**Kick-off: ten-litre spraying drone**

Our customer supplies farm drones to regional brands. They add their own battery and ground station and sell the drone to growers with small, steep or wet plots. We are to develop the aircraft, a four-rotor crop sprayer that carries 10 litres (10 kg). Plan for 400 a year.

**Battery (given).** 12 cells, 44.4 V, 16 Ah, 4.7 kg, up to 165 mm wide and 95 mm high, held by straps.

**Targets**
- Mass without battery and liquid: 11.4 kg.
- Hover with a full tank: 8 minutes, landing with 20 % charge left.
- Peak thrust: 1.8 times take-off weight.
- Ready to fly, it stands on a 2 m square pad with propellers turning.
- For transport, one person packs it without tools into a 900 mm square, under a shelf 650 mm high.
- Spray rate: up to 3.5 L/min over a swath of at least 3 m, through standard flat-fan tips that change by hand.
- It keeps its height over the crop by itself. It flies back along the row without turning, so it must sense obstacles behind it.
- Filling: an opening at least 60 mm wide, usable with the battery in place.
- The tank comes off with hand tools for cleaning.
- Landing: three times take-off weight, at worst on one side of the landing gear.
- Environment: up to 40 °C, rain, dust, sun and pesticide, and rinsing after work.

**Cost.** Works cost of 3,000 euros without battery. Tooling must pay back within two years at this volume.

Processes and suppliers are open. Brands will repair these aircraft themselves, so parts that break in a crash must be replaceable one at a time.

---

**What ten litres asks of the rotors**

1. **Loads.** The targets add up to 11.4 + 10 + 4.7 = 26.1 kg. My mass estimate for the airframe is 13.0 kg, so I size for 27.7 kg, or 272 N. That is 68 N a rotor in hover. I take 150 N a rotor as the peak. A landing on one skid is 3 × 272 = 816 N.

2. **Four 28-inch rotors on a 1,400 mm diagonal.** Hover is estimated at 2.4 N·m and 3,150 rpm: 2.4 × 330 = 790 W a shaft, or about 82 A in all with losses. Then 80 % of 16 Ah lasts 9.4 minutes. At equal thrust, power rises as diameter falls. 22-inch rotors would draw 82 × 28/22 = 104 A and last 7.4 minutes, which is too short. Rotor axes 990 mm apart give a plan of 990 + 710 = 1,700 mm square.

3. **Direct drive.** A gearbox would allow a smaller motor but adds a wearing part in dust. The 120 rpm/V outrunner gives 0.08 N·m/A, so the 5 N·m peak takes 63 A from an 80 A controller. At 4,700 rpm it needs 39.2 V plus 63 × 0.042 = 2.6 V, together 41.8 V of the 44.4 V. Whether the 2.6 V left covers the pack's sag at full current must be measured. It is rated at 2.8 N·m against 2.4 in hover. A 12 mm shaft runs in two 6901 bearings, 25 mm between centres. Slots in the bell's rim draw air through the windings.

4. **Folding blades.** Each blade pulls an estimated 1.9 kN at 4,700 rpm. Its 6 mm shoulder screw is seated in both hub and top strap, since a screw held at one end would bend far more. The bronze bush presses the nylon root with 1,900 / (8 × 6) = 40 MPa.

**Getting 1.7 m into 0.9 m**

5. **Arms fold sideways on upright pins.** Plug-in arms would also pack, but each would mean opening a power plug and a hose joint in dirt. All arms fold the same way round. At 120°, with blades laid along the arms, the plan is about 815 mm square.

6. **A threaded sleeve locks each hinge.** A pin and latch would leave their clearance in an arm that carries 150 × 0.395 = 59 N·m. Here two half-round laps meet, and the tapered mouth of an M42 × 1.5 sleeve wedges them together. Eight turns move it 12 mm, which frees the laps. It has 3 mm of travel left, enough to take up 0.37 mm of wear on the diameter.

7. **36 mm tubes, aluminium inside and carbon outside the hinge.** At the clamp the 2 mm aluminium wall sees 150 × 0.56 = 84 N·m over 1,721 mm³, or 49 MPa. The outer 310 mm is carbon with a 1.5 mm wall. It weighs 80 g, where aluminium of that size would weigh 136 g.

**Hanging the load under a flat body**

8. **Two plates, 46 mm apart, with the arm clamps between them.** One plate would have to bend. Two take the arm's moment in their own planes: 150 × 0.59 / 0.046 = 1.9 kN each, through two 4 mm dowels per clamp and plate. Cost decides for 3 mm phenolic laminate over carbon plate.

9. **Tank lowest, battery on it, body above.** A tank above the body would put the filler and any spill over the electronics. A wide, flat tank keeps the stack low. Four slotted tabs hang it from the landing gear's upper rails, 27 mm ahead of and behind the middle. At peak thrust I allow 330 N for liquid and battery, centred 17 mm ahead of the middle, so each front tab takes 330 × 44/54 / 2 = 134 N. The slots take up moulding shrinkage. The filler neck leans 30° forward so that a funnel clears the canopy. A leaning neck would not leave the mould, so it is a bought part, spin-welded on.

10. **Straight tube legs, splayed 20°.** On one skid, each leg takes 408 N. Across the leg that is 139 N on a 436 mm lever, 61 N·m over 363 mm³, or about 170 MPa with the axial load. The skid touches ground at its end cushions, about 150 mm outside the leg: 61 N·m over 296 mm³, or 206 MPa. The full aircraft is an estimated 11 mm nose-heavy, which puts up to 816 × 71/120 = 483 N on the front leg, about 200 MPa, and 816 × 221/420 = 429 N on the front cushion, 218 MPa in the skid. The alloy yields at about 240 MPa. Moulded tees join the tubes, so a bent tube is replaced alone.

**Spray, leads and senses**

11. **One nozzle under each rotor.** A boom would spread further but would be another thing to fold. A 110-02 tip passes 0.8 L/min at 3 bar, so at 4.8 bar four pass 4 × 0.8 × √1.6 = 4 L/min. The pump gives 5 L/min. All fans stand parallel, 10° off the cross-track line, so that they pass each other.

12. **Leads stay connected when the arm folds.** Each arm's power pair and signal lead share one jacket through the hollow hinge. A coil in the carbon tube pays out the slack. Hoses run in clips under the arms. Pump, flow meter and both radars plug into sealed sockets under the body. The terrain radar looks down from the tank's tail and the obstacle radar looks aft.

**How it is made at 400 a year**
- Tank: rotationally moulded HDPE, because a blow mould would not pay back.
- Canopy (ASA), side shell (PC-ABS), blades and tees (PA6-GF30), caps (PP): injection moulded, with draft on canopy, shell and caps. Two kinds of tee share one mould and differ only in drilling.
- Pods, clamps and hubs: milled 6061. At 1,600 pods a year a die-casting tool is hard to repay. Hinges: turned and milled 7075.
- Legs, rails, skids, root tubes: sawn tube, drilled in jigs.
- Plates: routed. Pod covers and radar bracket: laser-cut.
- Bought: frameless motors, controllers, carbon tubes, pump, nozzles, radars, flight electronics, connectors.

**Order of assembly**
1. Dowel and screw the clamps to the lower plate. Add side shell, sockets, leg sockets and distribution board.
2. Build each arm with its pod, push it in and plug it to the board.
3. Screw down the upper plate, pinch the clamps and fit the receivers.
4. Build the leg frames and bolt them on.
5. Equip the tank, bolt it to its tabs, and connect plugs and hoses.
6. Fit nozzles, propellers and canopy.

For service, the tank comes off after four M5 bolts, four plugs and the push-fit arm hoses.

**Check against the brief**
- Payload of 10 L: to be tested. The tank is estimated at 10 L, with nothing spare, so its volume must be worked out exactly before the mould is cut.
- Battery: to be tested with its straps. There are 114 mm between runners and lower plate, and a centred pack 165 mm wide passes the cable glands by only about 2 mm. A strap can fill that, so the glands must move outward.
- Mass of 11.4 kg: missed, at an estimated 13.0 kg. Shedding 1.6 kg has no cheap cure: will the customer accept 13.0 kg, plus the radar, fuse and thicker skids asked for below?
- Hover of 8 minutes: to be tested; 9.4 estimated.
- Thrust of 1.8 times weight: to be tested. An estimated 143 N a rotor gives 2.1.
- 2 m pad: met, 1.7 m. Folded: met, about 815 mm square against 900 and 561 mm high against 650, by hand.
- 3.5 L/min: to be tested; 4 calculated. Swath: to be tested in rotor wash. Tips: met, with bayonet caps.
- Height keeping and sensing behind: to be tested. Sensing ahead: missed. Nothing looks forward, so someone in the row ahead could be struck: a second obstacle radar must go on the nose, clear of a funnel in the filler. Its bracket, its lead and a fifth sealed socket under the body have still to be worked out.
- Filler: met, 68 mm bore against 60, opening ahead of the battery. Tank removal: met, with a 3 mm key and an 8 mm spanner once the battery is unplugged.
- Landing: to be tested. Legs stay below yield, at about 200 of 240 MPa. The skids, at 218 on estimated loads, are too near it and need the legs' 2 mm wall, which gives 177 MPa. Tees, sockets, tank tabs and plates are unproven.
- 40 °C, rain, dust, sun, pesticide and rinsing: to be tested.
- Single-part repair: met for the landing gear's tubes and tees, for the pods' housings, caps and covers and for the nozzle rods, which are screwed or pinned. A glued rod would change with its mount, so its cross pin alone holds it. Rod and nozzle weigh about 50 g. Shaken with 20 times their weight, they press the rod's wall on the pin with 10 / (2 × 4 × 1.5) = 0.8 MPa. A shake test must show that the rod doesn't work loose. Met for blades too: they are paired within 0.1 g, and unmarked ones would have to change in pairs. Each is marked with its weight to 0.1 g, so a spare with the same mark differs by 0.1 g at most. Missed for the arm tubes, stators and rotor shafts, which are bonded to their hinge halves, posts and bells and change with them. Will the brands take tubes, stators and shafts with their bonded partners as single spares?
- Works cost and tooling payback: not costed. Parts, labour and moulds must be priced against 3,000 euros and two years' 800 aircraft. Phenolic plates, the rotomoulded tank, the shared tee mould and sawn tube serve it.

Open before release:
- Each arm's 60 A connector sees 63 × 41.8/44.4 = 59 A, but up to 63 A for seconds once the pack sags. That is over its rating: the controllers must cap their draw at 60 A or a larger connector go in, and its heating must be checked.
- Main fuse: missed. There is none on board, so the pack must carry one. The brief promises none, and a short could start a fire: a main fuse must sit by the battery plug. Its rating has still to be worked out. It must hold 4 × 63 = 252 A, the most the controllers let through when the pack sags, and yet open before the thinner leads of a shorted arm burn. So has its place, since only about 100 mm of the plus lead runs free between plug and gland.
- At peak thrust the dowels press the laminate with about 80 MPa, which needs a test.
- With the battery over the middle strap slots, the full aircraft is an estimated 11 mm nose-heavy. Strapping it 20 mm further aft brings that within 8 mm, before the nose radar is counted; the battery's place must be worked out again with it.

**A blind nose and an unfused pack**

The model that follows still lacks the nose radar and the main fuse. Both hold up release. Its skids still have a 1.5 mm wall, and its cable glands still stand too close to the battery.

design.py (build123d, millimetres) builds the pieces and their assembly, and ends with product, the parts list, where each made piece names the folder of its shop programs. Its other words: bodies: what moves as one, the first standing still; joins: how the copies of a body hold; joints: a tree, each at 0 in the pose drawn; stops: copies that meet at the end of a range; cables: drawn only; order: each copy with the way it comes from, and how far; show: about six seconds of the product at work; comes_out: pulls right out; yearly: how many are made in a year; spec: the ratings, loads, sizes and flows of such a product; lead: screwed in along its way; drives: what moves each axis; tools: tool points with their payload; balances: it walks, flies, swims or balances; tolerances: datums, sizes and fits that matter, by piece. Part 1 of 4:

FILE: design.py
"""Ten-litre spraying quadcopter with four folding arms. The tail is at -y; the battery is not fitted."""
import math
from functools import cache

from build123d import *


# ---------------------------------------------------------------- skeleton
ARM_Z = 490
ARM_ANGLES = (45, 135, 225, 315)
ROTOR_R = 700
HINGE_R = 305
TUBE_D = 36
M3, M4, M5 = 3, 4, 5
M3_CLEAR, M4_CLEAR, M4_CORE, CROSS_HOLE, SPOT_FACE = 3.4, 4.5, 3.3, 3.2, 6
LEAD_IN, WASHER_T = 0.5, 1

# ---------------------------------------------------------------- centre body
BODY_QUARTER = [(117, 0), (130, 81), (81, 130), (55, 166)]  # the canopy's rim
BODY_CORNER = 8
CLAMP_W, CLAMP_H, CLAMP_T = 55, 46, 10
CLAMP_RS = (85, 135)
CLAMP_SCREW_Y, CLAMP_SLIT, CLAMP_BORE, CLAMP_TAP = 23, 3.2, TUBE_D + 0.05, 8
CLAMP_WEB, CLAMP_FLOOR, CLAMP_CORNER = 2.5, 3, 5.5
CLAMP_R, CLAMP_SPAN = sum(CLAMP_RS) / 2, CLAMP_RS[1] - CLAMP_RS[0]
DOWEL_D, DOWEL_L, DOWEL_Y, DOWEL_DEPTH, DOWEL_PRESS, DOWEL_PLAY = 4, 8, -14, 6, 0.03, 0.04  # ISO 2338
LOWER_T, UPPER_T = 3, 3
FLOOR_Z, DECK_Z = ARM_Z - CLAMP_H / 2, ARM_Z + CLAMP_H / 2
BELLY_Z, ROOF_Z = FLOOR_Z - LOWER_T, DECK_Z + UPPER_T
LOWER_INSET, UPPER_INSET = 6.8, 5
WINDOW = (100, 130, 20)
BRACKET_W, BRACKET_TAP = 8, 9
SIDE_BRACKET, END_BRACKET = (115, 62), (46, 140)
CSK_M3_D = 6.8  # ISO 10642 M3 head
PORTS = [(-97, -33), (-97, -16), (97, -10), (97, 10)]  # sockets for obstacle radar, terrain radar, flow meter and pump
PORT_D, PORT_STEM, PORT_FLANGE, PORT_NOSE, PORT_PLUG_L, PANEL_PLAY = 8, 9, 3, 6, 28, 0.2  # M8 x 1 connectors, IEC 61076-2-104
LEAD_D, LEAD_Y, GLAND_D, GLAND_H, GLAND_AF, GLAND_AT, GLAND_PITCH = 9, 10, 16, 25, 19, (-95, 17), 26  # 16 mm2 leads in M16 x 1.5 glands
GLANDS = [(GLAND_AT[0], GLAND_AT[1] + side * GLAND_PITCH / 2) for side in (1, -1)]
GROMMET_LIP, GROMMET_GRIP = 1.5, 0.4
BREATHER_AT, BREATHER_D = (0, 112), 12  # M12 x 1.5
ANTENNAS, ANTENNA_STEM, ANTENNA_L = [(34, 118), (-34, 118)], 6, 32
LAMP_AT, LAMP_HOLE = (18, -112), 6

SHELL_WALL, SHELL_INSET, SHELL_DRAFT = 2, 2.5, 1.5
SHELL_Z = BELLY_Z - SHELL_WALL
SHELL_LEDGE, SHELL_FLOOR_Y, SHELL_FILLET = 10, 132, SHELL_WALL / 2
ARM_HOLE = 40
RIB_COUNT, RIB_PITCH, RIB_FLUTE_R, RIB_DEPTH, RIB_TOP = 7, 9, 3, 0.7, 500
SEAM_AT, SEAM_W = 0.2, 1.8  # share of the corner wall
COLLAR_D, COLLAR_T, COLLAR_LIP = 46, 4, 1.5
COLLAR_GRIP = 0.8  # squeezes its neck 17 %
GASKET_T, GASKET_INSETS, GASKET_GAP, GASKET_LEDGE, GASKET_RIB = 3, (2.6, 9.5), 1.9, 4, (6.6, 7.8)

CANOPY_WALL, CANOPY_LEAN, CANOPY_EDGE = 2, 9, 3.5
RIM_Z, RIM_DIP_Z, RIM_KNEE_Y, RIM_DIP_Y = 514.5, 495, 126, 164
# y, crown, hollow beside it, ridge (x, z), foot of the flank (x, z), wing edge
CANOPY_ROWS = [
    (-180, 529, 528, (106, 526), (122, 520), 515),
    (-105, 544, 543, (98, 540), (114, 533), 525),
    (-10, 554, 550, (86, 551), (101, 534), 529),
    (60, 558, 552, (74, 557), (93, 534), 527),
    (108, 547, 541, (65, 546), (88, 529), 523),
    (180, 517, 515, (52, 517), (80, 511), 508),
]
WELL_D, WELL_WALL, WELL_DRAFT = 6, 1.4, 1
CANOPY_FILLET = CANOPY_WALL / 2  # where the gasket's rib and the wells meet the roof

# ---------------------------------------------------------------- arm; hinge sizes run outward from the pin
ROOT_FROM, ROOT_WALL = 78, 2
ARM_LEADS = [(4.5, 3.4, 0), (4.5, -3.4, 0), (2, 0, 5)]  # plus, minus, throttle: diameter and place in the bundle
HARNESS_D, HARNESS_FROM = 10, 250  # the jacket over those leads
COIL_FROM, COIL_R, COIL_PITCH, COIL_TURNS = 404, 11, 92, 2
LINER_BORE, SEAL_L = 22, 6
PIN_Y, PIN_HOLE, KNUCKLE_R = -25, 5.1, 10
PIN_SHOULDER, PIN_THREAD = 35, 10  # the hinge bolt is plain through the tongue and on into the lower ear
EAR_H, TONGUE_H, TONGUE_PLAY, TONGUE_Y, FLANGE_BLEND = 40, 20, 0.1, -14, 4.5
THRUST_WASHER_D, FOLD_SPRING, SPRING_SEAT = 18, (15, 5.2, 0.7, 1.25), (15.2, 0.85)  # disc spring: outside, bore, thickness, free height
TONGUE_Z = (WASHER_T - (TONGUE_H + TONGUE_PLAY) / 2, TONGUE_H / 2)
SOCKET_D, SOCKET_X, SOCKET_FLOOR, SOCKET_BORE = 41, -61, -14, TUBE_D + 0.1
SOCKET_RIVETS, RIVET_D, RIVET_GRIP = (-52, -24), 3, 4.7
HINGE_COLLAR_D, HINGE_BORE = 45, 27
LUG_AT, LUG_R, LUG_SLOT_Y, STRAP_PIN_D, STRAP_PIN_L = (2, 27), 4.5, 23, 4, 40
NUT_RECESS_D, NUT_RECESS = 14, 5
STRAP_PIN_HOLE = STRAP_PIN_D - 0.03
LAP_X, LAP_D, NOSE_GAP = (11, 24), (44.2, 42.6), 0.2
LAP_EASED = [d - 0.04 for d in LAP_D]  # the outer half is turned to the lower limit, so that the sleeve meets the nose first
LAND_X, RING_X, RING_W, RING_ROOT, RING_CORD = 31, 28.5, 2, 39.6, 1.5
LOCK_D, LOCK_PITCH, LOCK_X, LOCK_TURNS = 42, 1.5, (34, 56), 8  # M42 x 1.5
SPIGOT_D, SPIGOT_X, SPIGOT_FLOOR = 40, 77, 35
TUBE_RIVET_X, TUBE_RIVET_HEAD, TUBE_RIVET_SINK = 62, 5.6, 6.2  # under the sleeve
SLEEVE_D, SLEEVE_X, SLEEVE_TAPER_X, SLEEVE_END_D, SLEEVE_SEAL_D = 48, (14, 67), 57, 44.4, 42.15
FLUTES, FLUTE_D, FLUTE_DEPTH, SLEEVE_EDGE = 24, 12, 0.3, 0.4
CARBON_WALL = 1.5

# ---------------------------------------------------------------- pod; origin where rotor axis and arm axis meet
POD_D, POD_Z, POD_DECK, POD_WALL, POD_EDGE = 88, (-17, 8), 4.5, 3, 1.2
NECK_W, NECK_X, NECK_BLEND = 56, -50, 14
SADDLE_X, SADDLE_D, SADDLE_GAP, SADDLE_LUG, CAP_LUG, CAP_END = -82, 41, 0.5, 8, 4.5, 4
SADDLE_SCREWS = [(x, y) for x in (-75, -59) for y in (-24, 24)]
SADDLE_NOTCH_X, SADDLE_NOTCH_Y, SADDLE_NOTCH_W = -67, 23.5, 5
KEEL_W, KEEL_Z, POD_PIN_X, POD_PIN_HOLE = 10, -22.5, -70, 4.1
POCKET_X, COVER_X, COVER_T, COVER_PCD, COVER_BOSS = -29, -33, 2, 78, 9
CABLE_BORE, CABLE_BORE_Z, BUSH_L = 19, -3.5, POCKET_X - NECK_X  # the XT60 passes before the split bush goes in
DRAINS, DRAIN_D = [(0, y) for y in (-38.5, 38.5)], 4
POD_TAP = 7
POD_LAMP, POD_LAMP_X = (16, 64, 12), -41.5
POD_LAMP_SCREWS, LAMP_GROOVE = [(POD_LAMP_X, y) for y in (-17, 17)], (4.5, 3)
ESC, ESC_X, ESC_BOOT = (56, 38, 13), 7, (7, 14, 19.5)
PHASE_R, PHASE_HOLE, PHASE_LEAD_D, PHASE_PITCH = 29, 12, 2.8, 3.2
PHASE_PLUG, PHASE_PLUG_AT = (8.2, 18, 10), (-4, 29)
BEARING_BORE, BEARING_D, BEARING_W, BEARING_RING = 12, 24, 6, 15.8  # 6901
BEARING_SEAT, PRELOAD_GAP = BEARING_D - 0.01, 1  # the seat is M7
POST_Z, POST_D, POST_PILOT, POST_BORE = (5, 36), 30, 28, 21.5
POST_FLANGE_D, POST_PCD = 44, 37
STATOR_PIN_D, STATOR_PIN_X, STATOR_PIN_Z = 3, 18.5, 9
STATOR_D, STATOR_Z, STATOR_SLOTS, STATOR_YOKE_D, WINDING = 81, (14, 34), 36, 54, 3
MAGNETS, MAGNET_BORE = 42, 81.8
YOKE_Z, YOKE_BORE, YOKE_EDGE = (10, 39), 85, 0.3
BELL_TOP, BELL_RIM_Z, BELL_CROWN_D = 46, 42, 80
BELL_SPIGOT_Z, BELL_ROOF_Z, BELL_BOSS_Z, BELL_BOSS_D, BELL_BORE = 35, 42.5, 38, 44, 80
FAN_SLOTS, FAN_SLOT_W, FAN_SLOT_TOP = 12, 9, 41.2
SHAFT_HEAD_D, SHAFT_HEAD_H, SHAFT_END, SHAFT_TAP, BELL_SHOULDER_D = 15, 2.5, POST_Z[0], 11, 16
PRESS = 0.04
HUB_PCD, HUB_LOBE_D, HUB_FOOT, HUB_BEAM, HUB_W = 36, 10, 4.5, 10, 18
HUB_BLOCK, HUB_PILOT = (39, 16, 2), (SHAFT_HEAD_D + 0.05, SHAFT_HEAD_H + 0.5)
PIVOT_X, STRAP_T, STRAP_SCREW_X = 33, 3, 7
# A blade pulls 1.9 kN at 4700 rpm. The plain shoulder, seated in hub and strap, bends with 180 MPa; the bush presses the nylon with 40 MPa.
PIVOT_D, PIVOT_PLAY, PIVOT_POSITION, PIVOT_SHOULDER, PIVOT_THREAD = 6, 0.03, 0.04, 14, 7.5
BLADE_BUSH_D, BLADE_BUSH_L, WAVE_T = 8, 8, 0.5
STRAP_WINDOW_X, STRAP_WINDOW = 18.5, (12, 9)
ROOT_T, ROOT_R, ROOT_FLARE, ROOT_WIDEST, ROOT_POINT = 6, 10, 20, 12, 36
LARGE_WASHER_D, LARGE_WASHER_T = 15, 1.2  # ISO 7093 M5
BLADE_STACK, BLADE_Z = ROOT_T + 2 * LARGE_WASHER_T + WAVE_T, LARGE_WASHER_T + ROOT_T / 2
PIVOT_SEAT, BLADE_EYE = PIVOT_SHOULDER - STRAP_T - BLADE_STACK, BLADE_BUSH_D - 2 * PRESS
HUB_TOP = HUB_BEAM + BLADE_STACK
BLADE_FOLD = 90
BLADE_EDGE = 0.9
# 28 inch propeller: radius, leading edge, trailing edge, pitch angle, thickness, arch
BLADE_ROWS = [
    (42, 11, -11, 0, 4, 0), (56, 18, -20, 5, 4.2, 0.7), (76, 21, -29, 9, 4.4, 1.6), (102, 21, -35, 11, 4.4, 2.2), (135, 19, -32, 12, 4.2, 2.2),
    (200, 16, -26, 11.5, 3.5, 1.9), (266, 14, -21, 10.3, 2.9, 1.5), (325, 12, -17, 9, 2.3, 1.2), (346, 11, -15, 8.5, 2, 1.1), (355, 8, -7, 8.3, 1.4, 0.7),
]

# ---------------------------------------------------------------- drop nozzle, below the pod's origin
MOUNT_FLANGE_D, MOUNT_FLANGE_T, MOUNT_PCD = 34, 3, 26
MOUNT_D, MOUNT_END, MOUNT_DEPTH = 18, -67, 30
DROP_D, DROP_WALL, DROP_END = 13, 1.5, -140
HOSE_SLOT_Z, HOSE_SLOT = -96, (24, 7)
NOZZLE_TOP, VALVE_Z, NOZZLE_CAP_Z = -128, -148, (-185, -167)
PUSH_FIT = 0.045
MOUNT_PIN_Z, NOZZLE_SCREW_Z, NOZZLE_LUG, HOSE_TAIL, HOSE_TAIL_BORE = -52, -135, 11, 11, 3
VALVE_ANGLES = (225, 315, 315, 225)
FAN_SKEW = 10  # all four fans stand so far off the cross-track line, and pass each other
REDUCER_AT, REDUCER_SLOPE, REDUCER_L = (-45, -63), 38, 32
HOSE_D, SUCTION_D, DROP_HOSE_D, ARM_HOSE_DROP = 8, 10, 6, 29
HOSE_CLIP_RS, HOSE_GRIP = (220, 520), 12

# ---------------------------------------------------------------- landing gear
SKID_X, SKID_Z, SKID_L = 264, 13, 456
LEG_Y, LEG_SPLAY, LEG_D = 60, 20, 18
LEG_WALL, SKID_WALL, LEG_PIN_L = 2, 1.5, 22
LEG_SPAN = (BELLY_Z - SKID_Z) / math.cos(math.radians(LEG_SPLAY))  # from the skid's axis to the lower plate
RAIL_ATS, RAIL_D, RAIL_WALL = (128, 332), 12, 1.5
TEE_D, TEE_FLOOR, TEE_PAD_D, TEE_PAD = 23, 12, 7, 12
SKID_TEE, SKID_TEE_BOLT = (40, 42), 30
RAIL_TEE, RAIL_BRANCH_D = (30, 26), 18
CROSS_NUT_D, LEG_HOLE, CROSS_NUT_TAP = 4, 4.1, 10
RAIL_PIN_D, RAIL_PIN_AT = 4, 19  # ISO 8750, from the leg's axis
LEG_PLAY = 0.1
LEG_SOCKET_W, LEG_SOCKET_L, LEG_SOCKET_FLOOR, LEG_SOCKET_BOLT, LEG_SOCKET_HEEL = 24, 44, 18, 32, 21
LEG_HEEL_SCREWS, LEG_TOE_SCREW, LEG_SOCKET_TAP, LEG_SOCKET_DRILL = [(-16, -5), (-16, 5)], (5, 0), 9, 10.5
CUSHION_L, CUSHION_FLOOR, CUSHION_GRIP, CUSHION_TAPER = 56, 4, 1, 16
CUSHION_GROOVE, CUSHION_RING_D = (3, 0.6), 7
TAB_T, TAB_EYE, TAB_H, TAB_TIP, TAB_SLOT = 12, 18, 6, 7, (10, 6)  # the slot takes up 1.5 % of the tank's width


def on_leg(along):
    """x and z of the point of a right leg that lies so far from the skid's axis."""
    return SKID_X - along * math.sin(math.radians(LEG_SPLAY)), SKID_Z + along * math.cos(math.radians(LEG_SPLAY))


LEG_TOP_X = on_leg(LEG_SPAN)[0]
RAIL_X, RAIL_Z = on_leg(RAIL_ATS[1])
TAB_Y = LEG_Y - RAIL_TEE[1] - TAB_T / 2 - 1

# ---------------------------------------------------------------- tank
TANK_WALL, TANK_EDGE = 3.3, 6
TANK_TOP, TANK_DECK, SHOULDER_Z, STEP_Z = 343, 338, 270, 258
TANK_FLOOR, SKIN_CORNER = 175, 1
SHOULDER = [(0, -186), (61, -186), (121, -115), (147, -92), (147, 70), (52, 226), (0, 226)]
FLANK_LEANS = (24, 14, 14, 20, 10, 6)
BEVEL_Z, BEVEL_LEANS = 324, (55, 47, 47, 40, 35, 25)
CHINE_LEAN = 14
BELLY = [(0, -112), (104, -112), (138, -68), (138, 68), (52, 204), (0, 204)]
BELLY_LEANS = (47, 51, 22, 10, 30)
CHANNEL_W, RECESS_EDGE, RECESS_DRAFT = 176, 2, 12
NOTCH_X, NOTCH_W, TAB_SCREW_X = 106, 18, 116
NOTCH_Z = RAIL_Z - TAB_H / 2
LUG_T, LUG_HOLE, LUG_SLEEVE_D, LUG_WAY_X, LUG_WAY_W, LUG_WAY_DRAFT = 18, 9.2, 8, 105, 21, 1
FILLER_MOUTH, FILLER_LEAN, FILLER_D, FILLER_H = (0, 198, 384), 30, 76, 30
FILLER_WALL, FILLER_FLANGE_D, FILLER_HOLE = 4, 84, 72
FILLER_BOSS, FILLER_BOSS_DRAFT = [(0, 133), (32, 133), (53, 154), (53, 204), (30, 225), (0, 225)], 2
SUMP_Y, SUMP_D, SUMP_H = 14, 40, 18
STRAINER_SLOTS, STRAINER_SLOT = 40, (0.3, 16)
NECK_LIP, NECK_ROOT = 7, 3
NECK_PITCH, NECK_TURNS, RIDGE_START = 4, 1.5, 9.5
RIDGE_H, RIDGE_TIP, RIDGE_FLANK, RIDGE_PLAY, RIDGE_LAG = 0.9, 0.8, 30, 0.2, 1.25
SCREW_CAP_WALL, CAP_DRAFT, SEAL_T, SEAL_GAP, VENT_D, ELBOW_D = 2.5, 0.7, 2, 1.7, 6, 12
SPONGE_T, SPONGE_GAP = 4, 2.8  # the filler's seal: 55 N and 1 N m squeeze it so far
INSERT_D, INSERT_L, INSERT_POCKET = 5, 8, 9
INSERT_CORE = (3.5, 10.5)  # a pocket before it is drilled: so deep that the drill's point spares its floor
TRAY_HALF = [(26, -132), (36, -112), (85, -112), (85, 74), (52, 112)]
TRAY_T, TRAY_LATCH, TRAY_SCREWS = 2, (0, -121), [(-40, 102), (40, 102)]
TRAY_SLOT, RUNNER, RUNNER_X = 9, (10, 180, 10), 55.5  # the runners carry the pack above screw heads and radar
STRAP_SLOT, STRAP_SLOT_XS, STRAP_SLOT_YS = (36, 4.5), (64, 73.5), (-83, -18, 47)
STRAP_WAY, STRAP_WAY_DEPTH = (20, 176), 3  # room for the battery straps under the plate
VENT_SLOT, VENT_SLOT_X, VENT_SLOT_Y, VENT_PITCH, VENT_ANGLE, VENT_ROWS = (46, 6), 32, -85, 18.5, 45, 9
STRAP_SLOTS = [(side * x, y) for side in (1, -1) for x in STRAP_SLOT_XS for y in STRAP_SLOT_YS]
VENT_SLOTS = [(VENT_SLOT_X, VENT_SLOT_Y + row * VENT_PITCH) for row in range(VENT_ROWS)]
RADAR_SHEET, RADAR_BEND, RADAR_WALL_Y, RADAR_FOOT_Y = 2, 2, -187, -122
RADAR_WALL = (104, 76, 336)  # wide at the foot, wide at the top, top
RADAR_Z, RADAR_T, RADAR_SCREWS = 304, 16, [(x, z) for x in (-20, 20) for z in (-10, 18)]
RADAR_HALF = [(26, -31), (30, -24), (30, -14), (38, 3), (38, 8), (30, 19), (29, 26), (23, 31)]
TERRAIN, TERRAIN_Y = (86, 54, 16), -150
TERRAIN_SCREWS = [(x, TERRAIN_Y + y) for x in (-35, 35) for y in (-17, 17)]
PUMP_Y, PUMP_AXIS, PUMP_FOOT_T, PUMP_PORT_Y, PUMP_PORT_X = 120, 28, 2, 36, 38
PUMP_SCREWS = [(x, PUMP_Y + y) for x in (-32, 32) for y in (-24, 16)]
METER_AT, METER_AXIS, METER_L = (68, 96), 18, 56
METER_SCREWS = [(METER_AT[0] + x, METER_AT[1]) for x in (-20, 20)]
TAB_SCREWS = [(x, y) for x in (TAB_SCREW_X, -TAB_SCREW_X) for y in (-TAB_Y, TAB_Y)]
# place of each brass insert, and the way its mouth looks along z
INSERTS = [
    *[((x, y, TANK_DECK), 1) for x, y in [TRAY_LATCH, *TRAY_SCREWS]],
    *[((x, y, STEP_Z), -1) for x, y in TERRAIN_SCREWS],
    *[((x, y, TANK_FLOOR), -1) for x, y in PUMP_SCREWS + METER_SCREWS],
]
# Under the tank the pockets are cored small and jig-drilled, so that radar, pump and meter fit however the tank has shrunk.
DRILLED_POCKETS = [place for place, looks in INSERTS if looks < 0]
HOSE_TEE, MAIN_TEE_AT, SIDE_TEE_AT = 18, (METER_AT[0], 46, TANK_FLOOR - METER_AXIS), (141, 0, 232)  # every hose joint lies below the plugs

# ---------------------------------------------------------------- electrics
BOARD, BOARD_CORNER, BOARD_SCREW, STANDOFF_H = (110, 130, 2), 22, (48, 22), 8
BOARD_Z = FLOOR_Z + STANDOFF_H
BOARD_TOP = BOARD_Z + BOARD[2]
XT60_R, XT60, XT60_PITCH, XT60_HOLE = 58, (8.2, 15.6, 13), 7.2, 4.5  # Amass XT60
XT30_ATS, XT30, XT30_PITCH, XT30_HOLE = [(46, 0, 0), (0, 56, 90)], (5.2, 10.2, 9), 5, 1.8  # Amass XT30
PLUG_H = 9
ARM_LEAD_Z = BOARD_TOP + XT60[2] + PLUG_H / 2 - ARM_Z
BATTERY_PAD_X, BATTERY_PAD_HOLE = -38, 6
CONTROLLER, FOAM_T = (50, 70, 16), 3
SIGNAL_PLUG, SIGNAL_X, SIGNAL_PITCH = (4.4, 8.4, 8), 16, 11  # JST GH
SIGNAL_ROWS = {1: ("arm 4", "lamp", "meter", "pump", "radio", "arm 1"), -1: ("arm 3", "radars", "power", "current", "satellite", "arm 2")}
SIGNALS = {name: (side * SIGNAL_X, (n - 2.5) * SIGNAL_PITCH) for side, row in SIGNAL_ROWS.items() for n, name in enumerate(row)}
SENSOR, SENSOR_WINDOW, SENSOR_Z = (10, 22, 45), 11, 38
POWER_MODULE, POWER_MODULE_AT = (36, 46, 14), (-74, 0)
RECEIVER, RECEIVER_AT = (26, 42, 12), (74, 0)
GNSS_D, GNSS_H, GNSS_Y = 58, 14, 96
BATTERY_PLUG, BATTERY_PLUG_AT, BATTERY_PLUG_LEAN, BATTERY_PLUG_TURN = (20, 42, 45), (-118, 104, 386), 75, -60

UP = (Align.CENTER, Align.CENTER, Align.MIN)
DOWN = (Align.CENTER, Align.CENTER, Align.MAX)


# ================================================================ sketches and patterns
def tan(degrees):
    return math.tan(math.radians(degrees))


def polar(radius, degrees):
    return radius * math.cos(math.radians(degrees)), radius * math.sin(math.radians(degrees))


def four(x, y):
    return [(x, y), (-x, y), (-x, -y), (x, -y)]


def bolt_circle(diameter):
    return [polar(diameter / 2, angle) for angle in (45, 135, 225, 315)]


def both_sides(half):
    return [*half, *[(-x, y) for x, y in reversed(half) if x]]


def outline(corners, plane=Plane.XY, radius=0):
    with BuildSketch(plane) as sketch:
        Polygon(*corners, align=None)
        if radius:
            fillet(sketch.vertices(), radius)
    return sketch.sketch


def turned(profile):
    """A solid about z from its (radius, z) profile."""
    with BuildPart() as part:
        revolve(outline(profile, Plane.XZ), Axis.Z)
    return part.part


def tube(diameter, wall, start, end, plane=Plane.XY):
    with BuildPart() as part:
        with BuildSketch(plane.offset(start)):
            Circle(diameter / 2)
            Circle(diameter / 2 - wall, mode=Mode.SUBTRACT)
        extrude(amount=end - start)
    return part.part


def body_corners(inset):
    """The body's plan, so far inside the canopy's rim."""
    ring = [Vector(p) for p in both_sides([(x, -y) for x, y in BODY_QUARTER[:0:-1]] + BODY_QUARTER)]
    corners = []
    for before, here, after in zip(ring[-1:] + ring[:-1], ring, ring[1:] + ring[:1]):
        a, b = (Vector(0, 0, 1).cross(side).normalized() for side in (here - before, after - here))
        corners.append(tuple(here + (a + b) * (inset / (1 + a.dot(b))))[:2])
    return corners


def body_plan(inset, z=0, radius=BODY_CORNER):
    return outline(body_corners(inset), Plane.XY.offset(z), radius)


def on_arm(angle, r, side=0):
    return tuple(Vector(r, side).rotate(Axis.Z, angle))[:2]


CLAMP_SCREWS = [on_arm(a, r, s) for a in ARM_ANGLES for r in CLAMP_RS for s in (-CLAMP_SCREW_Y, CLAMP_SCREW_Y)]
CLOCK_SCREWS = [on_arm(a, r) for a in ARM_ANGLES for r in CLAMP_RS]
DOWELS = [on_arm(a, r, DOWEL_Y) for a in ARM_ANGLES for r in CLAMP_RS]
HEEL_SCREWS = [p for x, y in LEG_HEEL_SCREWS for p in four(LEG_TOP_X + x, LEG_Y + y)]
LEG_SCREWS = four(LEG_TOP_X + LEG_TOE_SCREW[0], LEG_Y)
CLAMP_FLOOR_HOLES = [(r - CLAMP_R, hand * side) for r, side in (on_arm(-ARM_ANGLES[0], *p) for p in HEEL_SCREWS[::4]) for hand in (1, -1)]
PANEL_HOLES = [(GLAND_D, GLANDS), (PORT_D, PORTS), (BREATHER_D, [BREATHER_AT]), (ANTENNA_STEM, ANTENNAS)]
BRACKETS = four(*SIDE_BRACKET) + four(*END_BRACKET)
WELLS = [Pos(x, y) * Rot(0, 0, 0 if x > 0 else 180) for x, y in BRACKETS]


def shell_inset(z):
    return SHELL_INSET + (ROOF_Z - z) * tan(SHELL_DRAFT)


COLLAR_R = sum(BODY_QUARTER[1]) / math.sqrt(2) - shell_inset(ARM_Z)


# ================================================================ centre body
def canopy_section(row, wall):
    y, crown, hollow, ridge, foot, edge = row
    edge, foot, ridge, hollow = Vector(145, edge), Vector(foot) - (wall / 3, 0), Vector(ridge) - (wall / 3, 0), Vector(0.55 * ridge[0], hollow)
    half = [edge, foot + (edge - foot) * 0.15, foot, foot + (ridge - foot) * 0.25, ridge + (foot - ridge) * 0.2, ridge, ridge + (hollow - ridge) * 0.15, hollow, Vector(0, crown)]
    poles = both_sides([(p.X, p.Y - wall) for p in half])
    with BuildSketch(Plane.XZ.offset(-y)) as section:
        with BuildLine():
            BSpline(poles, [0] * 3 + list(range(len(poles) - 2)) + [len(poles) - 3] * 3, 3)
            Polyline(poles[-1], (-edge.X, SHELL_Z), (edge.X, SHELL_Z), poles[0])
        make_face()
    return section.sketch


@cache
def canopy_form(wall):
    """The canopy as a solid that runs on below its rim; with a wall, the room inside it."""
    low, high = RIM_DIP_Z - 10 - wall, 570
    with BuildPart() as form:
        loft([body_plan(wall + (z - RIM_Z) * tan(CANOPY_LEAN), z) for z in (low, high)], ruled=True)
        loft([canopy_section(row, wall) for row in CANOPY_ROWS], mode=Mode.INTERSECT)
        skirt = {e for f in form.faces() if 0 < f.normal_at().Z < 0.3 for e in f.edges()}
        roof = {e for f in form.faces() if f.normal_at().Z >= 0.3 for e in f.edges()}
        fillet([e for e in form.edges() if e in skirt and e in roof], CANOPY_EDGE - wall)
    return form.part


def below_rim(lift=0):
    """All that lies under the canopy's rim, which dips at nose and tail."""
    half = [(220, SHELL_Z), (220, RIM_DIP_Z + lift), (RIM_DIP_Y, RIM_DIP_Z + lift), (RIM_KNEE_Y, RIM_Z + lift)]
    with BuildPart() as room:
        extrude(outline(both_sides(half), Plane.YZ), amount=180, both=True)
    return room.part


def well(grow, z):
    """A screw well's drafted cone, from z upward."""
    return turned([(0, z), (WELL_D / 2 + grow, z), (WELL_D / 2 + grow + 40 * tan(WELL_DRAFT), z + 40), (0, z + 40)])


def canopy_room(wall=CANOPY_WALL):
    with BuildPart() as room:
        add(canopy_form(wall))
        with Locations(*WELLS):
            add(well(WELL_WALL, ROOF_Z), mode=Mode.SUBTRACT)
    return room.part


def over_gasket(inset, lean):
    """The body's plan from the gasket upward, drafted inward (1) or outward (-1)."""
    with BuildPart() as room:
        loft([body_plan(inset + lean * rise * tan(WELL_DRAFT), ROOF_Z + GASKET_GAP + rise) for rise in (0, 40)], ruled=True)
    return room.part


def make_canopy():
    with BuildPart() as ledge:  # presses the gasket onto the shell's rim, and a rib inside it onto the upper plate
        extrude(body_plan(-CANOPY_WALL, ROOF_Z + GASKET_GAP), amount=40)
        add(over_gasket(GASKET_LEDGE, 1), mode=Mode.SUBTRACT)
        add(over_gasket(GASKET_RIB[0], -1))
    with BuildPart() as vault:  # the room inside the rib
        add(over_gasket(GASKET_RIB[1], 1))
        loft([canopy_section(row, CANOPY_WALL) for row in CANOPY_ROWS], mode=Mode.INTERSECT)
        with Locations(*WELLS):
            add(well(WELL_WALL, ROOF_Z), mode=Mode.SUBTRACT)
        fillet(vault.faces().sort_by(Axis.Z)[-1].edges(), CANOPY_FILLET)
    with BuildPart() as canopy:
        add(canopy_form(0))
        add(vault.part, mode=Mode.SUBTRACT)
        with BuildPart(mode=Mode.SUBTRACT):
            add(canopy_room())
            add(ledge.part, mode=Mode.SUBTRACT)
        add(below_rim(), mode=Mode.SUBTRACT)
        with Locations(*BRACKETS):
            add(well(0, ROOF_Z + CANOPY_WALL), mode=Mode.SUBTRACT)
        with Locations(*[(x, y, ROOF_Z) for x, y in BRACKETS]):
            Cylinder(M3_CLEAR / 2, 4 * CANOPY_WALL, mode=Mode.SUBTRACT)
    return canopy.part


def shell_form(wall, low, high):
    with BuildPart() as form:
        loft([body_plan(shell_inset(z) + wall, z) for z in (low, high)], ruled=True)
    return form.part


def shell_opening():
    with BuildSketch(Plane.XY.offset(SHELL_Z)) as opening:
        add(body_plan(SHELL_LEDGE))
        Rectangle(300, 2 * SHELL_FLOOR_Y, mode=Mode.INTERSECT)
    return opening.sketch


def make_side_shell():
    (x0, y0), (x1, y1) = BODY_QUARTER[2:]
    height = RIB_TOP - SHELL_Z + 1
    with BuildPart() as seams:
        with BuildSketch(Plane.XY.offset(SHELL_Z - 1)):
            with Locations(*four(x0 + SEAM_AT * (x1 - x0), y0 + SEAM_AT * (y1 - y0))[2:]):
                Rectangle(SEAM_W, 24)
        extrude(amount=height, taper=0.6)
        add(shell_form(RIB_DEPTH, SHELL_Z - 2, ROOF_Z), mode=Mode.SUBTRACT)
    with BuildPart() as shell:
        add(shell_form(0, SHELL_Z, ROOF_Z))
        with BuildPart(mode=Mode.SUBTRACT) as room:
            add(shell_form(SHELL_WALL, BELLY_Z, ROOF_Z + 1))
            fillet(room.faces().sort_by(Axis.Z)[0].edges(), SHELL_FILLET)
        extrude(shell_opening(), amount=SHELL_WALL, mode=Mode.SUBTRACT)
        add(seams.part, mode=Mode.SUBTRACT)
        with Locations((0, shell_inset(RIB_TOP) - y1 - RIB_FLUTE_R + RIB_DEPTH, RIB_TOP)), GridLocations(RIB_PITCH, 0, RIB_COUNT, 1):
            Cone(RIB_FLUTE_R + height * tan(SHELL_DRAFT + 0.2), RIB_FLUTE_R, height, align=DOWN, mode=Mode.SUBTRACT)
        with Locations(*[(x, y, BELLY_Z) for x, y in four(*END_BRACKET)]):
            Hole(M3_CLEAR / 2, SHELL_WALL)
        with Locations((0, 0, ARM_Z)), PolarLocations(COLLAR_R, 4, ARM_ANGLES[0]):
            Cylinder(ARM_HOLE / 2, 10, rotation=(0, 90, 0), mode=Mode.SUBTRACT)
    return shell.part


def make_canopy_gasket():
    with BuildPart() as gasket:
        with BuildSketch():
            add(body_plan(GASKET_INSETS[0]))
            add(body_plan(GASKET_INSETS[1]), mode=Mode.SUBTRACT)
            with Locations(*four(*SIDE_BRACKET)):
                Circle(WELL_D / 2 + WELL_WALL + 0.3, mode=Mode.SUBTRACT)
        extrude(amount=GASKET_T)
    return gasket.part


def make_arm_collar():
    bore, neck, groove = (TUBE_D - COLLAR_GRIP) / 2, ARM_HOLE / 2, -SHELL_WALL - 1
    with BuildPart() as collar:
        revolve(outline([(bore, groove - COLLAR_LIP), (neck, groove - COLLAR_LIP), (neck + 1, groove), (neck, groove), (neck, 0),
                         (COLLAR_D / 2, 0), (COLLAR_D / 2, COLLAR_T), (bore, COLLAR_T)], Plane.XZ), Axis.Z)
        fillet(collar.edges().filter_by(GeomType.CIRCLE).group_by(Axis.Z)[-1].sort_by(SortBy.RADIUS)[-1], 2)
    return collar.part


def make_lower_plate():
    with BuildPart() as plate:
        extrude(body_plan(LOWER_INSET), amount=LOWER_T)
        with Locations(*CLAMP_SCREWS, *four(*END_BRACKET), *four(*BOARD_SCREW)):
            Hole(M3_CLEAR / 2)
        with Locations(*LEG_SCREWS, *HEEL_SCREWS):
            Hole(M4_CLEAR / 2)
        with Locations(*DOWELS):
            Hole((DOWEL_D + DOWEL_PLAY) / 2)
        for d, places in PANEL_HOLES:
            with Locations(*places):
                Hole((d + PANEL_PLAY) / 2)
        with Locations(LAMP_AT):
            Hole(LAMP_HOLE / 2)
        with Locations(*[Pos(x, y) * Rot(180, 0, 0) for x, y in four(*SIDE_BRACKET)]):
            CounterSinkHole(M3_CLEAR / 2, CSK_M3_D / 2, counter_sink_angle=90)
    return plate.part


def make_upper_plate():
    with BuildPart() as plate:
        with BuildSketch():
            add(body_plan(UPPER_INSET))
            RectangleRounded(*WINDOW, mode=Mode.SUBTRACT)
        extrude(amount=UPPER_T)
        with Locations(*CLAMP_SCREWS, *CLOCK_SCREWS, *BRACKETS):
            Hole(M3_CLEAR / 2)
        with Locations(*DOWELS):
            Hole((DOWEL_D + DOWEL_PLAY) / 2)
    return plate.part


def make_root_clamp():
    """Two collars joined by webs and a floor; the long screws on its +y side draw it shut on the root tube.
    Its dowels hand the arm's 88 N m to the plates as 1.9 kN in their planes, and the leg's heel is screwed through its floor."""
    length = CLAMP_SPAN + CLAMP_T
    with BuildPart() as clamp:
        with BuildSketch():
            RectangleRounded(length, CLAMP_W, 1)
        extrude(amount=CLAMP_H / 2, both=True)
        with BuildSketch(Plane.XY.offset(CLAMP_FLOOR - CLAMP_H / 2)):
            RectangleRounded(CLAMP_SPAN - CLAMP_T, CLAMP_W - 2 * CLAMP_WEB, CLAMP_CORNER)
        extrude(amount=CLAMP_H, mode=Mode.SUBTRACT)
        Cylinder(CLAMP_BORE / 2, length, rotation=(0, 90, 0), mode=Mode.SUBTRACT)
        chamfer(clamp.faces().sort_by(Axis.X)[-1].inner_wires()[0].edges(), LEAD_IN)
        with Locations((0, CLAMP_W / 2)):
            Box(length, CLAMP_W / 2, CLAMP_SLIT, mode=Mode.SUBTRACT)
        with GridLocations(CLAMP_SPAN, 0, 2, 1):
            with Locations((0, CLAMP_SCREW_Y, CLAMP_H / 2)):
                Hole(M3_CLEAR / 2, CLAMP_H / 2)
                Hole(M3 / 2)
            with Locations((0, 0, CLAMP_H / 2), (0, -CLAMP_SCREW_Y, CLAMP_H / 2), (0, -CLAMP_SCREW_Y, -CLAMP_H / 2)):
                Hole(M3 / 2, CLAMP_TAP)
            with Locations((0, DOWEL_Y, CLAMP_H / 2), (0, DOWEL_Y, -CLAMP_H / 2)):
                Hole((DOWEL_D - DOWEL_PRESS) / 2, DOWEL_DEPTH)
        with Locations(*[(x, y, -CLAMP_H / 2) for x, y in CLAMP_FLOOR_HOLES]):  # for a right or a left leg
            Hole(M4_CLEAR / 2, CLAMP_FLOOR)
    return clamp.part


def make_shell_bracket():
    with BuildPart() as bracket:
        Box(BRACKET_W, BRACKET_W, CLAMP_H, align=UP)
        with Locations((0, 0, 0), (0, 0, CLAMP_H)):
            Hole(M3 / 2, BRACKET_TAP)
    return bracket.part


# ================================================================ arm
ROOT_TO = HINGE_R + SOCKET_FLOOR


def make_root_tube():
    with BuildPart() as root:
        add(tube(TUBE_D, ROOT_WALL, ROOT_FROM, ROOT_TO, Plane.YZ))
        with Locations(*[(r, 0, TUBE_D / 2) for r in CLAMP_RS]):
            Hole(CROSS_HOLE / 2, 2 * ROOT_WALL)
        with Locations(*[Pos(HINGE_R + x, 0, 0) * Rot(a, 0, 0) for x in SOCKET_RIVETS for a in (0, 90)]):
            Hole(CROSS_HOLE / 2)
    return root.part


def make_inner_hinge():
    with BuildPart() as hinge:
        with BuildSketch(Plane.YZ) as flange:  # the fork for the tongue on one side, the strap lug on the other
            Circle(HINGE_COLLAR_D / 2)
            Rectangle(2 * HINGE_COLLAR_D, EAR_H)
            with Locations((LUG_SLOT_Y + 25, 0), (-25, 0)):
                Rectangle(50, TONGUE_H + TONGUE_PLAY, mode=Mode.SUBTRACT)
            fillet([v for v in flange.vertices() if 1 < abs(v.X) < LUG_SLOT_Y + 1], FLANGE_BLEND)
        extrude(amount=KNUCKLE_R, both=True)
        with BuildSketch() as plan:
            x, tip = LUG_AT[0], LUG_AT[1] + LUG_R
            Polygon((-KNUCKLE_R, PIN_Y), (KNUCKLE_R, PIN_Y), (KNUCKLE_R, LUG_SLOT_Y + 1), (x + LUG_R, tip), (x - LUG_R, tip), (-KNUCKLE_R, LUG_SLOT_Y - 0.3), align=None)
            fillet(plan.vertices().group_by(Axis.Y)[-1], LUG_R)
            with Locations((0, PIN_Y)):
                Circle(KNUCKLE_R)
        extrude(amount=EAR_H, both=True, mode=Mode.INTERSECT)
        revolve(outline([(KNUCKLE_R, 0), (KNUCKLE_R, HINGE_COLLAR_D / 2), (LAP_X[0], HINGE_COLLAR_D / 2), (LAP_X[0], LAP_D[0] / 2), (LAP_X[1], LAP_D[1] / 2), (LAP_X[1], 0)]), Axis.X)
        split(bisect_by=Plane.YZ.offset(LAP_X[1] - NOSE_GAP), keep=Keep.BOTTOM)
        Box(2 * LAP_X[1], 30, TONGUE_H + TONGUE_PLAY, align=(Align.CENTER, Align.MAX, Align.CENTER), mode=Mode.SUBTRACT)
        with Locations((LAP_X[0], 0, 0)):  # half of the cone stays as the nose
            Box(30, 30, 50, align=(Align.MIN, Align.MAX, Align.CENTER), mode=Mode.SUBTRACT)
        revolve(outline([(SOCKET_X, 0), (SOCKET_X, SOCKET_D / 2 - LEAD_IN), (SOCKET_X + LEAD_IN, SOCKET_D / 2), (-KNUCKLE_R, SOCKET_D / 2), (-KNUCKLE_R, 0)]), Axis.X)
        revolve(outline([(SOCKET_X, 0), (SOCKET_X, SOCKET_BORE / 2 + LEAD_IN), (SOCKET_X + LEAD_IN, SOCKET_BORE / 2), (SOCKET_FLOOR, SOCKET_BORE / 2),
                         (SOCKET_FLOOR, HINGE_BORE / 2), (LAP_X[1], HINGE_BORE / 2), (LAP_X[1], 0)]), Axis.X, mode=Mode.SUBTRACT)
        with Locations(Pos(0, PIN_Y, -EAR_H / 2) * Rot(180, 0, 0)):
            CounterBoreHole(PIN_HOLE / 2, NUT_RECESS_D / 2, NUT_RECESS)
        with Locations(LUG_AT):
            Hole(STRAP_PIN_HOLE / 2)
        with Locations(*[Pos(x, 0, 0) * Rot(a, 0, 0) for x in SOCKET_RIVETS for a in (0, 90)]):
            Hole(CROSS_HOLE / 2)
    return hinge.part


OUTER_HINGE_PROFILE = [
    (LAP_X[0], LAP_EASED[0] / 2), (LAP_X[1], LAP_EASED[1] / 2), (LAP_X[1], LOCK_D / 2),
    (RING_X - RING_W / 2, LOCK_D / 2), (RING_X - RING_W / 2, RING_ROOT / 2), (RING_X + RING_W / 2, RING_ROOT / 2), (RING_X + RING_W / 2, LOCK_D / 2),
    (LAND_X, LOCK_D / 2), (LAND_X, RING_ROOT / 2), (LOCK_X[0], RING_ROOT / 2), (LOCK_X[0], LOCK_D / 2), (LOCK_X[1] - 1, LOCK_D / 2),
    (LOCK_X[1], SPIGOT_D / 2), (SPIGOT_X - LEAD_IN, SPIGOT_D / 2), (SPIGOT_X, SPIGOT_D / 2 - LEAD_IN),
]


def make_outer_hinge():
    with BuildPart() as hinge:
        revolve(outline([(LAP_X[0], 0), *OUTER_HINGE_PROFILE, (SPIGOT_X, 0)]), Axis.X)
        with Locations((LAP_X[1], 0, 0)):  # room for the inner half's nose
            Box(30, 30, 50, align=(Align.MAX, Align.MIN, Align.CENTER), mode=Mode.SUBTRACT)
        with BuildSketch(Plane.XY.offset(TONGUE_Z[0])):  # tongue
            with Locations((0, PIN_Y)):
                Circle(KNUCKLE_R)
            Polygon((0, PIN_Y - KNUCKLE_R), (5, PIN_Y - KNUCKLE_R), (LAP_X[0], PIN_Y - 4), (LAP_X[0], TONGUE_Y), (0, TONGUE_Y), Vector(0, PIN_Y) + polar(KNUCKLE_R, 115), align=None)
        extrude(amount=TONGUE_Z[1] - TONGUE_Z[0])
        revolve(outline([(LAP_X[0], 0), (LAP_X[0], HINGE_BORE / 2), (SPIGOT_FLOOR, HINGE_BORE / 2), (SPIGOT_FLOOR, SOCKET_BORE / 2),
                         (SPIGOT_X - LEAD_IN, SOCKET_BORE / 2), (SPIGOT_X, SOCKET_BORE / 2 + LEAD_IN), (SPIGOT_X, 0)]), Axis.X, mode=Mode.SUBTRACT)
        with Locations((0, PIN_Y, TONGUE_Z[1])):
            CounterBoreHole(PIN_HOLE / 2, SPRING_SEAT[0] / 2, SPRING_SEAT[1])
        with Locations(*[Rot(a, 0, 0) * Pos(TUBE_RIVET_X, 0, SPIGOT_D / 2) for a in (0, 180)]):
            CounterSinkHole(CROSS_HOLE / 2, TUBE_RIVET_SINK / 2, SPIGOT_D / 4, 90)
    return hinge.part


LAP_TAPER = (LAP_D[0] - LAP_D[1]) / (LAP_X[1] - LAP_X[0])
SLEEVE_MOUTH_D = LAP_D[0] - LAP_TAPER * (SLEEVE_X[0] - LAP_X[0])
SLEEVE_CONE_END = LAP_X[0] + (LAP_D[0] - SLEEVE_SEAL_D) / LAP_TAPER


def make_lock_sleeve():
    """Its tapered mouth wedges the inner half's nose against the outer half. It can go 3 mm further, which takes up 0.37 mm of diameter."""
    with BuildPart() as sleeve:
        revolve(outline([(SLEEVE_X[0], SLEEVE_MOUTH_D / 2), (SLEEVE_X[0], SLEEVE_D / 2 - LEAD_IN), (SLEEVE_X[0] + LEAD_IN, SLEEVE_D / 2), (SLEEVE_TAPER_X, SLEEVE_D / 2),
                         (SLEEVE_X[1] - SLEEVE_EDGE, SLEEVE_END_D / 2), (SLEEVE_X[1], SLEEVE_END_D / 2 - SLEEVE_EDGE), (SLEEVE_X[1], LOCK_D / 2),
                         (LOCK_X[0], LOCK_D / 2), (LOCK_X[0], SLEEVE_SEAL_D / 2), (SLEEVE_CONE_END, SLEEVE_SEAL_D / 2)]), Axis.X)
        with BuildSketch(Plane.YZ):
            with PolarLocations((SLEEVE_D + FLUTE_D) / 2 - FLUTE_DEPTH, FLUTES, 180 / FLUTES):
                Circle(FLUTE_D / 2)
        extrude(amount=SLEEVE_X[1], mode=Mode.SUBTRACT)
    return sleeve.part


def make_carbon_tube():
    """Its holes are drilled in one jig: they set the rotor's axis parallel to the hinge pin."""
    with BuildPart() as carbon:
        add(tube(TUBE_D, CARBON_WALL, HINGE_R + SPIGOT_FLOOR, ROTOR_R + NECK_X, Plane.YZ))
        with Locations((HINGE_R + TUBE_RIVET_X, 0)):
            Hole(CROSS_HOLE / 2)
        with Locations((ROTOR_R + POD_PIN_X, 0, -TUBE_D / 2)):
            Hole(POD_PIN_HOLE / 2, 2 * CARBON_WALL)
    return carbon.part


def make_fold_spring():
    """Drawn free. In the fork it presses with 700 N, and the arm takes about 2 N m to swing."""
    outside, bore, t, height = FOLD_SPRING
    return turned([(outside / 2, 0), (outside / 2, t), (bore / 2, height), (bore / 2, height - t)])


# ================================================================ pod and motor
def saddle_section(lug, side):
    """Half of the tube clamp with its two lugs, above (1) or below (-1) the arm's axis."""
    with BuildSketch(Plane.YZ.offset(SADDLE_X)) as section:
        Circle(SADDLE_D / 2)
        Rectangle(NECK_W, 2 * (SADDLE_GAP + lug))
        fillet([v for v in section.vertices() if abs(v.X) < SADDLE_D / 2], 4.5)
        if side < 0:  # a flat keel for the screw that clocks the pod
            tangent = math.atan2(KEEL_Z, KEEL_W / 2) + math.acos(SADDLE_D / 2 / math.hypot(KEEL_Z, KEEL_W / 2))
            Polygon(*both_sides([(KEEL_W / 2, KEEL_Z), polar(SADDLE_D / 2, math.floor(math.degrees(tangent)))]), align=None)
        with Locations((0, side * (SADDLE_GAP + 15))):
            Rectangle(2 * NECK_W, 30, mode=Mode.INTERSECT)
    return section.sketch


def saddle_notches():
    """They part each side of the clamp into one lug for each screw."""
    with BuildSketch() as notches:
        for side in (1, -1):
            SlotCenterPoint((SADDLE_NOTCH_X, side * NECK_W / 2), (SADDLE_NOTCH_X, side * SADDLE_NOTCH_Y), SADDLE_NOTCH_W)
    return notches.sketch

def make_pod_housing():
    with BuildPart() as pod:
        with BuildSketch(Plane.XY.offset(POD_Z[0])) as plan:
            Circle(POD_D / 2)
            Rectangle(-NECK_X, NECK_W, align=(Align.MAX, Align.CENTER))
            fillet([v for v in plan.vertices() if NECK_X < v.X < 0], NECK_BLEND)
        extrude(amount=POD_Z[1] - POD_Z[0])
        chamfer(pod.edges().group_by(Axis.Z)[-1].sort_by(Axis.X)[1:], POD_EDGE)
        extrude(saddle_section(SADDLE_LUG, -1), amount=NECK_X - SADDLE_X)
        extrude(saddle_notches(), amount=SADDLE_D, both=True, mode=Mode.SUBTRACT)
        with BuildSketch(Plane.YZ.offset(SADDLE_X)):
            Circle(TUBE_D / 2)
        extrude(amount=NECK_X - SADDLE_X, mode=Mode.SUBTRACT)
        with BuildSketch(Plane.XY.offset(POD_Z[0])) as pocket:  # room for the speed controller
            Circle(POD_D / 2 - POD_WALL)
            with Locations((POCKET_X, 0)):
                Rectangle(POD_D, POD_D, align=(Align.MAX, Align.CENTER), mode=Mode.SUBTRACT)
            with Locations(*bolt_circle(COVER_PCD)):
                Circle(COVER_BOSS / 2, mode=Mode.SUBTRACT)
            fillet([v for v in pocket.vertices() if abs(v.Y) > 1 and (abs(v.X - POCKET_X) < 0.01 or math.hypot(v.X, v.Y) > POD_D / 2 - POD_WALL - 0.01)], 4.5)
        extrude(amount=POD_Z[1] - POD_Z[0] - POD_DECK, mode=Mode.SUBTRACT)
        with BuildSketch(Plane.YZ.offset(NECK_X)), Locations((0, CABLE_BORE_Z)):
            Circle(CABLE_BORE / 2)
        extrude(amount=POCKET_X - NECK_X + LEAD_IN, mode=Mode.SUBTRACT)
        Hole(POST_PILOT / 2)
        with Locations((0, -PHASE_R)):
            Hole(PHASE_HOLE / 2)
        with Locations(*bolt_circle(POST_PCD)):
            Hole(M3_CLEAR / 2)
        with Locations(*[(x, y, POD_Z[0]) for x, y in bolt_circle(COVER_PCD) + POD_LAMP_SCREWS]):
            Hole(M3 / 2, POD_TAP)
        with BuildSketch(Plane.XY.offset(POD_Z[0])):  # way for the lamp's lead
            SlotCenterPoint((POCKET_X, 0), (POD_LAMP_X, 0), LAMP_GROOVE[0])
        extrude(amount=LAMP_GROOVE[1], mode=Mode.SUBTRACT)
        with Locations(*SADDLE_SCREWS):
            Hole(M3 / 2)
        with Locations((POD_PIN_X, 0)):
            Hole(M4 / 2)
    return pod.part


def make_pod_cap():
    with BuildPart() as cap:
        extrude(saddle_section(CAP_LUG, 1), amount=NECK_X - SADDLE_X + CAP_END)
        extrude(saddle_notches(), amount=SADDLE_D, mode=Mode.SUBTRACT)
        with BuildSketch(Plane.YZ.offset(SADDLE_X)):
            Circle(TUBE_D / 2)
        extrude(amount=NECK_X - SADDLE_X, mode=Mode.SUBTRACT)
        with Locations((NECK_X - 0.2, 0, POD_Z[1] + SADDLE_GAP)):  # its end wall shuts the tube above the housing's deck
            Box(10, 2 * NECK_W, 20, align=(Align.MIN, Align.CENTER, Align.MAX), mode=Mode.SUBTRACT)
        with Locations(*[(x, y, SADDLE_GAP + CAP_LUG) for x, y in SADDLE_SCREWS]):
            Cylinder(SPOT_FACE / 2, 2, align=UP, mode=Mode.SUBTRACT)
            Hole(M3_CLEAR / 2)
    return cap.part


def make_pod_cover():
    with BuildPart() as cover:
        with BuildSketch():
            Circle(POD_D / 2)
            with Locations((COVER_X, 0)):
                Rectangle(POD_D, POD_D, align=(Align.MAX, Align.CENTER), mode=Mode.SUBTRACT)
        extrude(amount=COVER_T)
        with Locations(*bolt_circle(COVER_PCD), *bolt_circle(MOUNT_PCD)):
            Hole(M3_CLEAR / 2)
        with Locations(*DRAINS):
            Hole(DRAIN_D / 2)
    return cover.part


POST_PLAY = 0.04
BEARING_ZS = (POST_Z[0], POST_Z[1] - BEARING_W)


def make_stator_post():
    pilot, seat, bore, (low, high) = (POST_PILOT - POST_PLAY) / 2, (POST_D - POST_PLAY) / 2, BEARING_SEAT / 2, POST_Z
    with BuildPart() as post:
        revolve(outline([(bore + LEAD_IN, low), (pilot - LEAD_IN, low), (pilot, low + LEAD_IN), (pilot, POD_Z[1]), (POST_FLANGE_D / 2, POD_Z[1]),
                         (POST_FLANGE_D / 2, STATOR_Z[0]), (seat, STATOR_Z[0]), (seat, high - LEAD_IN), (seat - LEAD_IN, high), (bore + LEAD_IN, high),
                         (bore, high - LEAD_IN), (bore, high - BEARING_W), (POST_BORE / 2, high - BEARING_W), (POST_BORE / 2, low + BEARING_W),
                         (bore, low + BEARING_W), (bore, low + LEAD_IN)], Plane.XZ), Axis.Z)
        with Locations(*bolt_circle(POST_PCD)):
            Hole(M3 / 2)
        with Locations((STATOR_PIN_X, 0)):
            Hole((STATOR_PIN_D - DOWEL_PRESS) / 2)
    return post.part


def make_rotor_shaft():
    r, head, top = BEARING_BORE / 2, SHAFT_HEAD_D / 2, BELL_TOP + SHAFT_HEAD_H
    with BuildPart() as shaft:
        revolve(outline([(0, SHAFT_END), (r - LEAD_IN, SHAFT_END), (r, SHAFT_END + LEAD_IN), (r, BELL_TOP), (head, BELL_TOP),
                         (head, top - LEAD_IN), (head - LEAD_IN, top), (0, top)], Plane.XZ), Axis.Z)
        with Locations((0, 0, SHAFT_END)):
            Hole(M5 / 2, SHAFT_TAP)
    return shaft.part


def make_preload_spring():
    """A wave spring, drawn as a ring of its fitted height. Both inner rings slide on the shaft, and it sets them with 25 N."""
    return tube(BEARING_RING, (BEARING_RING - BEARING_BORE) / 2 - 0.1, POST_Z[1], POST_Z[1] + PRELOAD_GAP)


def make_rotor_yoke():
    with BuildPart() as yoke:
        add(tube(POD_D, (POD_D - YOKE_BORE) / 2, *YOKE_Z))
        chamfer(yoke.faces().sort_by(Axis.Z)[-1].edges(), YOKE_EDGE)
    return yoke.part


def make_bell_cap():
    """The slots in its rim are a centrifugal fan: air enters under the yoke and rises through the windings."""
    bore, spigot, shoulder = (BEARING_BORE - PRESS) / 2, (YOKE_BORE + 2 * PRESS) / 2, POST_Z[1] + PRELOAD_GAP
    with BuildPart() as cap:
        revolve(outline([(bore, shoulder), (BELL_SHOULDER_D / 2, shoulder), (BELL_SHOULDER_D / 2, BELL_BOSS_Z), (BELL_BOSS_D / 2, BELL_BOSS_Z), (BELL_BOSS_D / 2, BELL_ROOF_Z),
                         (BELL_BORE / 2, BELL_ROOF_Z), (BELL_BORE / 2, BELL_SPIGOT_Z), (spigot - LEAD_IN, BELL_SPIGOT_Z), (spigot, BELL_SPIGOT_Z + LEAD_IN),
                         (spigot, YOKE_Z[1]), (POD_D / 2, YOKE_Z[1]), (POD_D / 2, BELL_RIM_Z), (BELL_CROWN_D / 2, BELL_TOP),
                         (bore + LEAD_IN, BELL_TOP), (bore, BELL_TOP - LEAD_IN)], Plane.XZ), Axis.Z)
        with Locations(*bolt_circle(HUB_PCD)):
            Hole(M4 / 2)
        with BuildSketch(Plane.XY.offset(BELL_SPIGOT_Z)), PolarLocations(POD_D / 2, FAN_SLOTS):
            Rectangle(2 * (POD_D - BELL_BORE), FAN_SLOT_W)
        extrude(amount=FAN_SLOT_TOP - BELL_SPIGOT_Z, mode=Mode.SUBTRACT)
    return cap.part


def make_stator():
    height, tooth = STATOR_Z[1] - STATOR_Z[0], (STATOR_D - STATOR_YOKE_D) / 2
    with BuildPart() as stator:
        with BuildSketch(Plane.XY.offset(STATOR_Z[0])):
            Circle(STATOR_D / 2)
            with PolarLocations(STATOR_D / 2, STATOR_SLOTS, 180 / STATOR_SLOTS):
                Rectangle(2 * tooth, 1, mode=Mode.SUBTRACT)
            Circle(POST_D / 2, mode=Mode.SUBTRACT)
        extrude(amount=height)
        add(tube(STATOR_D - 5, tooth - 2, STATOR_Z[0] - WINDING, STATOR_Z[1] + WINDING))
        with Locations((STATOR_PIN_X, 0)):
            Hole(CROSS_HOLE / 2)
    return stator.part


def make_magnet_ring():
    with BuildPart() as ring:
        with BuildSketch(Plane.XY.offset(STATOR_Z[0])):
            Circle((YOKE_BORE - 0.1) / 2)
            Circle(MAGNET_BORE / 2, mode=Mode.SUBTRACT)
            with PolarLocations(MAGNET_BORE / 2, MAGNETS):
                Rectangle(1.6, 1, mode=Mode.SUBTRACT)
        extrude(amount=STATOR_Z[1] - STATOR_Z[0])
    return ring.part


def make_speed_controller():
    with BuildPart() as esc:
        with BuildSketch(), Locations((ESC_X, 0)):
            RectangleRounded(*ESC[:2], 5)
        extrude(amount=ESC[2])
        with Locations((ESC_X - ESC[0] / 2, 0)):  # the harness is potted into this boot
            Box(*ESC_BOOT, align=(Align.MIN, Align.CENTER, Align.MIN))
        with Locations((PHASE_PLUG_AT[0], 0)):
            Box(PHASE_PLUG[0], PHASE_PLUG_AT[1], PHASE_PLUG[2] / 2 - 1, align=(Align.CENTER, Align.MIN, Align.MIN))
        with Locations(PHASE_PLUG_AT):
            add(xt_socket(*PHASE_PLUG))
        with Locations(*bolt_circle(MOUNT_PCD)):
            Hole(M3 / 2, 6)
    return esc.part


def make_pod_lamp():
    with BuildPart() as lamp:
        with BuildSketch():
            SlotOverall(POD_LAMP[1], POD_LAMP[0], rotation=90)
        extrude(amount=-POD_LAMP[2])
        fillet(lamp.edges().group_by(Axis.Z)[0], 4.5)
        with Locations(*[Pos(0, y, -POD_LAMP[2]) * Rot(180, 0, 0) for _, y in POD_LAMP_SCREWS]):
            CounterBoreHole(M3_CLEAR / 2, 3.2, POD_LAMP[2] - 3)
    return lamp.part
